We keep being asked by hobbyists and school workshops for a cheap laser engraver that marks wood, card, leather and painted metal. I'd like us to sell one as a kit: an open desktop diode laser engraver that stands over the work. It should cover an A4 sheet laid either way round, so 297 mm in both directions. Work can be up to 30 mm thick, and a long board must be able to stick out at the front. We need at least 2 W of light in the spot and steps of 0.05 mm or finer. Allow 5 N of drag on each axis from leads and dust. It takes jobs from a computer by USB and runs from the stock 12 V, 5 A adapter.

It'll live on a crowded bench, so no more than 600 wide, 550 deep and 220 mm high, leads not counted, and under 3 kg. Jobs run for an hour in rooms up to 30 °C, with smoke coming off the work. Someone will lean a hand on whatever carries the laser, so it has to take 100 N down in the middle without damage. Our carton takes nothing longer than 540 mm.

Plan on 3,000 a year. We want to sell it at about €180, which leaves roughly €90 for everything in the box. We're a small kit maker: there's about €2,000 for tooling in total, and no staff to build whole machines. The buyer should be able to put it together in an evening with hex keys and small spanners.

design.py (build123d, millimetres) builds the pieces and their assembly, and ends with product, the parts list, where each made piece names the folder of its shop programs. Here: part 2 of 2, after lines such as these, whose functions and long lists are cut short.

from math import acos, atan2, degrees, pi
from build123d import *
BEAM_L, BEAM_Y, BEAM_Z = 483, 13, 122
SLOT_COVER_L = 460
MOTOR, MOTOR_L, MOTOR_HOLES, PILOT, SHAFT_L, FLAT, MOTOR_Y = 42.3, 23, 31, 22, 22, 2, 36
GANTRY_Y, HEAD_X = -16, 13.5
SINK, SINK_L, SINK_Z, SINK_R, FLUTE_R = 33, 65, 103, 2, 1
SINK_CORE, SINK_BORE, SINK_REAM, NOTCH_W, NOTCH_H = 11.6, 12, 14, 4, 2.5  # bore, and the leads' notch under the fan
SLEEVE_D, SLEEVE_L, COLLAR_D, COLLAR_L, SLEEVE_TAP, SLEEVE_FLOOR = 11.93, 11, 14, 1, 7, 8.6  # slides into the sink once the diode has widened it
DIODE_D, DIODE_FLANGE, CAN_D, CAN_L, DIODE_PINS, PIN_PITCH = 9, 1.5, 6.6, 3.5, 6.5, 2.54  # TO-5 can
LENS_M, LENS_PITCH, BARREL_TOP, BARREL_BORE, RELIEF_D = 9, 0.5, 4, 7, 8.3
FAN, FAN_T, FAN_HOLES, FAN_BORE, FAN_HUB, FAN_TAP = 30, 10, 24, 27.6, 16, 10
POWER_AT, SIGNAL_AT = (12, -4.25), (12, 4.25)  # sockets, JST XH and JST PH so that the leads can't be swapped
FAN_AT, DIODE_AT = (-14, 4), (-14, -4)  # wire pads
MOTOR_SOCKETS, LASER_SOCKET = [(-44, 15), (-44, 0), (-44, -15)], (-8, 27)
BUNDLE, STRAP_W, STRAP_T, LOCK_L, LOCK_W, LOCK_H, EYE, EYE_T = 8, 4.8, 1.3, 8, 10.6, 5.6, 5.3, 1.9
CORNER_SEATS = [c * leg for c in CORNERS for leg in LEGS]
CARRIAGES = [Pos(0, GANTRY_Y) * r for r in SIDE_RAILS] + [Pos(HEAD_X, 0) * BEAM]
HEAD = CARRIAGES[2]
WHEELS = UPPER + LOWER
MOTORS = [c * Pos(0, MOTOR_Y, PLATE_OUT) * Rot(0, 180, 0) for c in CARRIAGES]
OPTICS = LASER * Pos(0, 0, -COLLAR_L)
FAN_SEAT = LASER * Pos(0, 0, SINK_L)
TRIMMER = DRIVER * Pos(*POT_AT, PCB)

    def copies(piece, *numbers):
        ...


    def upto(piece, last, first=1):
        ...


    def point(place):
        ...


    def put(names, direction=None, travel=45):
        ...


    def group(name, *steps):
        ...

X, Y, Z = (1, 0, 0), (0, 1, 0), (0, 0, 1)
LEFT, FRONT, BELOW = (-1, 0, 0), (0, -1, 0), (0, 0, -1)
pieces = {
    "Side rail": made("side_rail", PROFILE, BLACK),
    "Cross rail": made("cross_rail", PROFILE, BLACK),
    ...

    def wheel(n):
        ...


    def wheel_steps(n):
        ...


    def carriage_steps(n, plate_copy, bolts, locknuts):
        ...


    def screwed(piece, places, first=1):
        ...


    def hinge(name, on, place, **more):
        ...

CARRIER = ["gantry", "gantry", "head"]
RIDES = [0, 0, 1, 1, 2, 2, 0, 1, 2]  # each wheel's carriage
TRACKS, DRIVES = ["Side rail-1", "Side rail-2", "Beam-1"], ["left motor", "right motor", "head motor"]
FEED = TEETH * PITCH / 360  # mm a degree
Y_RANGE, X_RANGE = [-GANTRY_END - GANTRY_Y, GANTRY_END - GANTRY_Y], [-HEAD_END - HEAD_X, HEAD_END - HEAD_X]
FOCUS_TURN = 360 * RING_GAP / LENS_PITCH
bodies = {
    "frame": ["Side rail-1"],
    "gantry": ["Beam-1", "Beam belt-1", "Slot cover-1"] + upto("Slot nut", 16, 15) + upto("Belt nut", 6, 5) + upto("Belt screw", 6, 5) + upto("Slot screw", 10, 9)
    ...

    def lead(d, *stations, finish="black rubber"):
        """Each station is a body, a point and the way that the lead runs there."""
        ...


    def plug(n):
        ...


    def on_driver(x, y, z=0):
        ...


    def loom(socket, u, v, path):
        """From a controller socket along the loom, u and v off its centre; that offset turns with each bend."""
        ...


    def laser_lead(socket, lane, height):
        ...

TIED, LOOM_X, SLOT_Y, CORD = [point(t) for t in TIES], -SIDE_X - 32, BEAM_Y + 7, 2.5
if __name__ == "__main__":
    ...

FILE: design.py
    TO_GANTRY = [("frame", (-50, 252, 47), LEFT), ("frame", (-115, 240, 38), LEFT), ("frame", TIED[0], LEFT), ("frame", (-235, 233, 32), LEFT),
                 ("frame", (LOOM_X, 208, 20), FRONT), ("frame", (LOOM_X, 150, 4), FRONT), ("gantry", (LOOM_X, -60, 4), FRONT),
                 ("gantry", (LOOM_X, -76, 18), Z), ("gantry", (LOOM_X, -60, 32), Y), ("gantry", (LOOM_X, 5, 32), Y),
                 ("gantry", (*TIED[1][:2], 60), Z), ("gantry", TIED[1], Z), ("gantry", (TIED[1][0], 38, 113), Y)]
    TO_HEAD = TO_GANTRY + [("gantry", (-238, 56, 100), X), ("head", (HEAD_X + 140, 62, 96), X), ("head", (HEAD_X + 154, 50, 103), FRONT),
                           ("head", (HEAD_X + 140, TIED[2][1], 110), LEFT), ("head", (TIED[2][0] + 12, TIED[2][1], 117), LEFT), ("head", TIED[2], BELOW)]
    # The right motor's lead lies in the beam's rear slot, behind the slot cover, and leaves it beyond the head's reach
    IN_BEAM = [("gantry", (-246, 43, 116), X), ("gantry", (-237, 28, BEAM_Z), FRONT), ("gantry", (-SLOT_COVER_L / 2, SLOT_Y, BEAM_Z), X),
               ("gantry", (SLOT_COVER_L / 2, SLOT_Y, BEAM_Z), X), ("gantry", (237, 27, 120), Y), ("gantry", (246, 33, 90), BELOW)]
    cables = [
        lead(BUNDLE, *TO_HEAD[1:], finish="black plastic"),
        lead(CORD, *loom(MOTOR_SOCKETS[1], CORD / 2, -CORD / 2, TO_GANTRY), ("gantry", (plug(0).X, 44, 90), BELOW),
             ("gantry", (plug(0).X, 0, 48), FRONT), ("gantry", plug(0), Z)),
        lead(CORD, *loom(MOTOR_SOCKETS[2], -CORD / 2, -CORD / 2, TO_GANTRY), *IN_BEAM, ("gantry", (plug(1).X, 4, 52), FRONT), ("gantry", plug(1), Z)),
        lead(CORD, *loom(MOTOR_SOCKETS[0], CORD / 2, CORD / 2, TO_HEAD), ("head", (HEAD_X + 20, plug(2).Y, 92), LEFT), ("head", plug(2), Z)),
        lead(CORD, *loom(LASER_SOCKET, -CORD / 2, CORD / 2, TO_HEAD), *laser_lead(POWER_AT, 2, 6)),
        lead(1, *loom(LASER_SOCKET, 0, 0, TO_HEAD), *laser_lead(SIGNAL_AT, 0, 5)),
        # The diode's leads are soldered and sleeved before it goes into the sink, and laid in the notch before the fan goes on
        *[lead(1.7, ("head", point(OPTICS * Pos(0, s * PIN_PITCH / 2, SLEEVE_L + 1)), Z), ("head", point(FAN_SEAT * Pos(0, s, -7)), Z),
               *[("head", point(FAN_SEAT * Pos(-x / 2, s, -NOTCH_H / 2)), LEFT) for x in (SINK_CORE, SINK)],
               ("head", on_driver(-SINK / 2 - 2, DIODE_AT[1] + 2.1 * s, -9), Z), ("head", on_driver(DIODE_AT[0], DIODE_AT[1] + 2.1 * s), Z), finish=colour)
          for s, colour in ((1, "red plastic"), (-1, "black plastic"))],
        *[lead(1, ("head", point(FAN_SEAT * Pos(-FAN / 2, FAN_AT[1] + 0.6 * s, 1)), LEFT), ("head", on_driver(-SINK / 2 - 1.5, FAN_AT[1] + 2.1 * s, -7), Z),
               ("head", on_driver(FAN_AT[0], FAN_AT[1] + 2.1 * s), Z), finish=colour) for s, colour in ((-1, "red plastic"), (1, "black plastic"))],
    ]
    product = {
        "name": "Diode laser engraver", "yearly": 3000, "pieces": pieces, "bodies": bodies, "cables": cables,
        "joins": [[outer, f"Tyre-{n}", "press"] for n in range(1, 10) for outer in wheel(n)[1:]]
        + [["Laser diode-1", "Diode sleeve-1", "press"], ["Slot cover-1", "Beam-1", "snap"],
           ["Trimmer body-1", "Driver board-1", "solder"], ["Power socket-1", "Driver board-1", "solder"], ["Power knob-1", "Trimmer shaft-1", "press"]],
        "joints": [
            {"name": "gantry", "type": "slide", "on": "frame", "moves": "gantry", "at": point(CARRIAGES[1]), "axis": Y, "range": Y_RANGE},
            {"name": "head", "type": "slide", "on": "gantry", "moves": "head", "at": point(HEAD), "axis": X, "range": X_RANGE},
            hinge("left motor", "gantry", CARRIAGES[0] * Pos(0, MOTOR_Y)),
            hinge("right motor", "gantry", MOTORS[1], range=[v / FEED for v in Y_RANGE]),
            hinge("head motor", "head", HEAD * Pos(0, MOTOR_Y), range=[v / FEED for v in X_RANGE]),
            *[hinge(f"wheel {n}", CARRIER[c], w) for n, (w, c) in enumerate(zip(WHEELS, RIDES), 1)],
            {"name": "focus", "type": "screw", "on": "head", "moves": "focus", "at": point(OPTICS), "axis": Z, "pitch": LENS_PITCH,
             "range": [-360 * (BARREL_TOP + 0.5) / LENS_PITCH, FOCUS_TURN], "comes_out": True, "holds_by": ["Focus spring-1", "Lens barrel-1"]},
            hinge("fan", "head", FAN_SEAT),
            hinge("power", "head", TRIMMER, range=[-130, 130], holds_by=["Trimmer body-1", "Trimmer shaft-1"]),
        ],
        "stops": [{"joint": joint, "at": at, "between": [f"Tyre-{n}", f"Belt screw-{n}"]}
                  for joint, at, n in (("gantry", Y_RANGE[1], 1), ("gantry", Y_RANGE[0], 2), ("gantry", Y_RANGE[0], 3), ("gantry", Y_RANGE[1], 4),
                                       ("head", X_RANGE[1], 5), ("head", X_RANGE[0], 6))]
        + [{"joint": "focus", "at": FOCUS_TURN, "between": ["Lens barrel-1", "Diode sleeve-1"]}],
        "couples": [
            {"follows": "gantry", "drive": "right motor", "ratio": FEED, "between": ["Side belt-2", "Pulley-2"], "belt": "Belt loop-2"},
            {"follows": "left motor", "drive": "gantry", "ratio": 1 / FEED, "between": ["Pulley-1", "Side belt-1"], "belt": "Belt loop-1"},
            {"follows": "head", "drive": "head motor", "ratio": FEED, "between": ["Beam belt-1", "Pulley-3"], "belt": "Belt loop-3"},
            # The wheels are idlers, held on their rails by the eccentrics, and drive nothing
            *[{"follows": f"wheel {n}", "drive": CARRIER[c], "between": [f"Tyre-{n}", TRACKS[c]], "friction": True} for n, c in enumerate(RIDES, 1)],
        ],
        "springs": [{"copy": "Focus spring-1", "from": ["head", point(OPTICS * Pos(0, 0, SLEEVE_FLOOR))], "to": ["focus", point(OPTICS * Pos(0, 0, BARREL_TOP))]}],
        "order": [
            group("laser", put(["Diode sleeve-1"]), put(["Laser diode-1"], Z), put(["Heat sink-1"], Z), put(["Sleeve screw-1"], Y), put(["Focus spring-1"], BELOW),
                  group("lens", put(["Lens barrel-1"]), put(["Lens-1"], BELOW), put(["Lens retainer-1"], BELOW)), put(["@lens"], BELOW),
                  put(["Fan frame-1", "Fan rotor-1"], Z), put(upto("Driver spacer", 4), Z),
                  group("driver", put(["Driver board-1"]), put(["Power socket-1"], Z), put(["Trimmer body-1", "Trimmer shaft-1"], Z)), put(["@driver"], Z),
                  put(upto("Fan screw", 4), Z), put(["Power knob-1"], Z), put(["Laser plate-1"], Y), put(upto("Laser screw", 4), Y)),
            *[wheel_steps(n) for n in range(1, 10)],
            group("left", *carriage_steps(1, "Side plate-1", copies("Axle bolt", 1, 2, 5), copies("Locknut", 1, 2, 5))),
            group("right", *carriage_steps(2, "Side plate-2", copies("Axle bolt", 3, 4, 6), copies("Locknut", 3, 4, 6))),
            group("head", *carriage_steps(3, "Motor plate-1", upto("Through bolt", 2) + ["Axle bolt-7"], ["Locknut-7"]),
                  put(["Cable tie-3"], Y), put(["Plate screw-2"], Y), put(["Locknut-10"], FRONT),
                  put(copies("Shim", 16, 17), FRONT), put(copies("Spacer", 7, 8), FRONT), put(["@laser"], FRONT), put(copies("Locknut", 8, 9), FRONT)),
            group("gantry", put(["Beam-1"]), put(["Slot cover-1"], Y), put(["@head"], X, 300),
                  put(["Slot nut-15", "Belt nut-6"], LEFT), put(["Slot nut-16", "Belt nut-5"], X),
                  {"put": ["Beam belt-1", "Belt loop-3"], "in_place": "threaded"}, put(copies("Belt screw", 5, 6), Z),
                  put(upto("Beam bracket", 2), BELOW), put(copies("Slot screw", 9, 10), BELOW), put(["@left"], BELOW), put(["@right"], X),
                  put(["Cable tie-2"], LEFT), put(copies("End screw", 5, 7), LEFT), put(["End screw-6", "Plate screw-1"], X),
                  put(["Bracket nut-1"], X), put(["Bracket nut-2"], LEFT)),
            group("front rail", put(["Cross rail-1"]), put(copies("Slot nut", 1, 9), LEFT), put(copies("Slot nut", 4, 10), X)),
            group("rear rail", put(["Cross rail-2"]), put(["Slot nut-14"], LEFT, 200), put(["Slot nut-13"], X, 200), put(["Slot nut-17"], LEFT, 80),
                  put(copies("Slot nut", 8, 11), LEFT), put(copies("Slot nut", 5, 12), X)),
            group("controller", put(["Mounting plate-1"]), put(upto("Board screw", 4), FRONT), put(upto("Board spacer", 4), Y),
                  put(["Control board-1"], Y), put(upto("Pillar", 4), Y), put(["Cover-1"], Y), put(upto("Cover screw", 4), Y)),
            put(upto("Side rail", 2)), put(copies("Slot nut", 2, 3), FRONT), put(copies("Slot nut", 6, 7), Y),
            put(["@front rail"], FRONT), put(["@rear rail"], Y), put(upto("Corner bracket", 4), Z), *screwed("Slot screw", CORNER_SEATS),
            put(["@gantry"], FRONT, 300), put(copies("Belt nut", 2, 3), FRONT), put(copies("Belt nut", 1, 4), Y),
            *[{"put": [f"Side belt-{n}", f"Belt loop-{n}"], "in_place": "threaded"} for n in (1, 2)], put(upto("Belt screw", 4), Z),
            put(upto("Foot", 2), FRONT), put(upto("End screw", 2) + upto("Foot screw", 2), FRONT),
            put(upto("Foot", 4, 3), BELOW), put(upto("End screw", 4, 3) + upto("Foot screw", 4, 3), Y),
            put(["@controller"], Y), put(copies("Slot screw", 11, 12), Y), put(["Cable tie-1"], Y), put(["Washer-1"], Y), put(["Slot screw-13"], Y),
        ],
        "show": [{"move": {"head motor": -1400, "right motor": -1100}, "seconds": 1.2}, {"light": True, "seconds": 0.2},
                 {"move": {"head motor": 1300, "fan": 1440}, "seconds": 1.3, "steady": True},
                 {"move": {"right motor": 1300, "fan": 2880}, "seconds": 1.2, "steady": True},
                 {"move": {"head motor": -1400, "fan": 4320}, "seconds": 1.3, "steady": True},
                 {"move": {"head motor": 0, "right motor": 0, "fan": 5400}, "seconds": 1}],
        # A motor gives 80 N mm at the drivers' 0.8 A. The 480 x 440 frame gives a field of 370 x 325, between stops 372 and 329 apart.
        "spec": {"volts": 12, "watts": 20, "loads": [{"on": "Beam-1", "newtons": 100, "way": BELOW}],  # a hand leaning on it
                 "mates": [["Side plate-1", "NEMA 17"], ["Motor plate-1", "NEMA 17"]],
                 "work": [{"drive": "head motor", "by": "motor", "out": "head", "travel": 370, "newtons": 5, "rated": 80},
                          {"drive": "right motor", "by": "motor", "out": "gantry", "travel": 325, "newtons": 5, "rated": 80}]},
    }
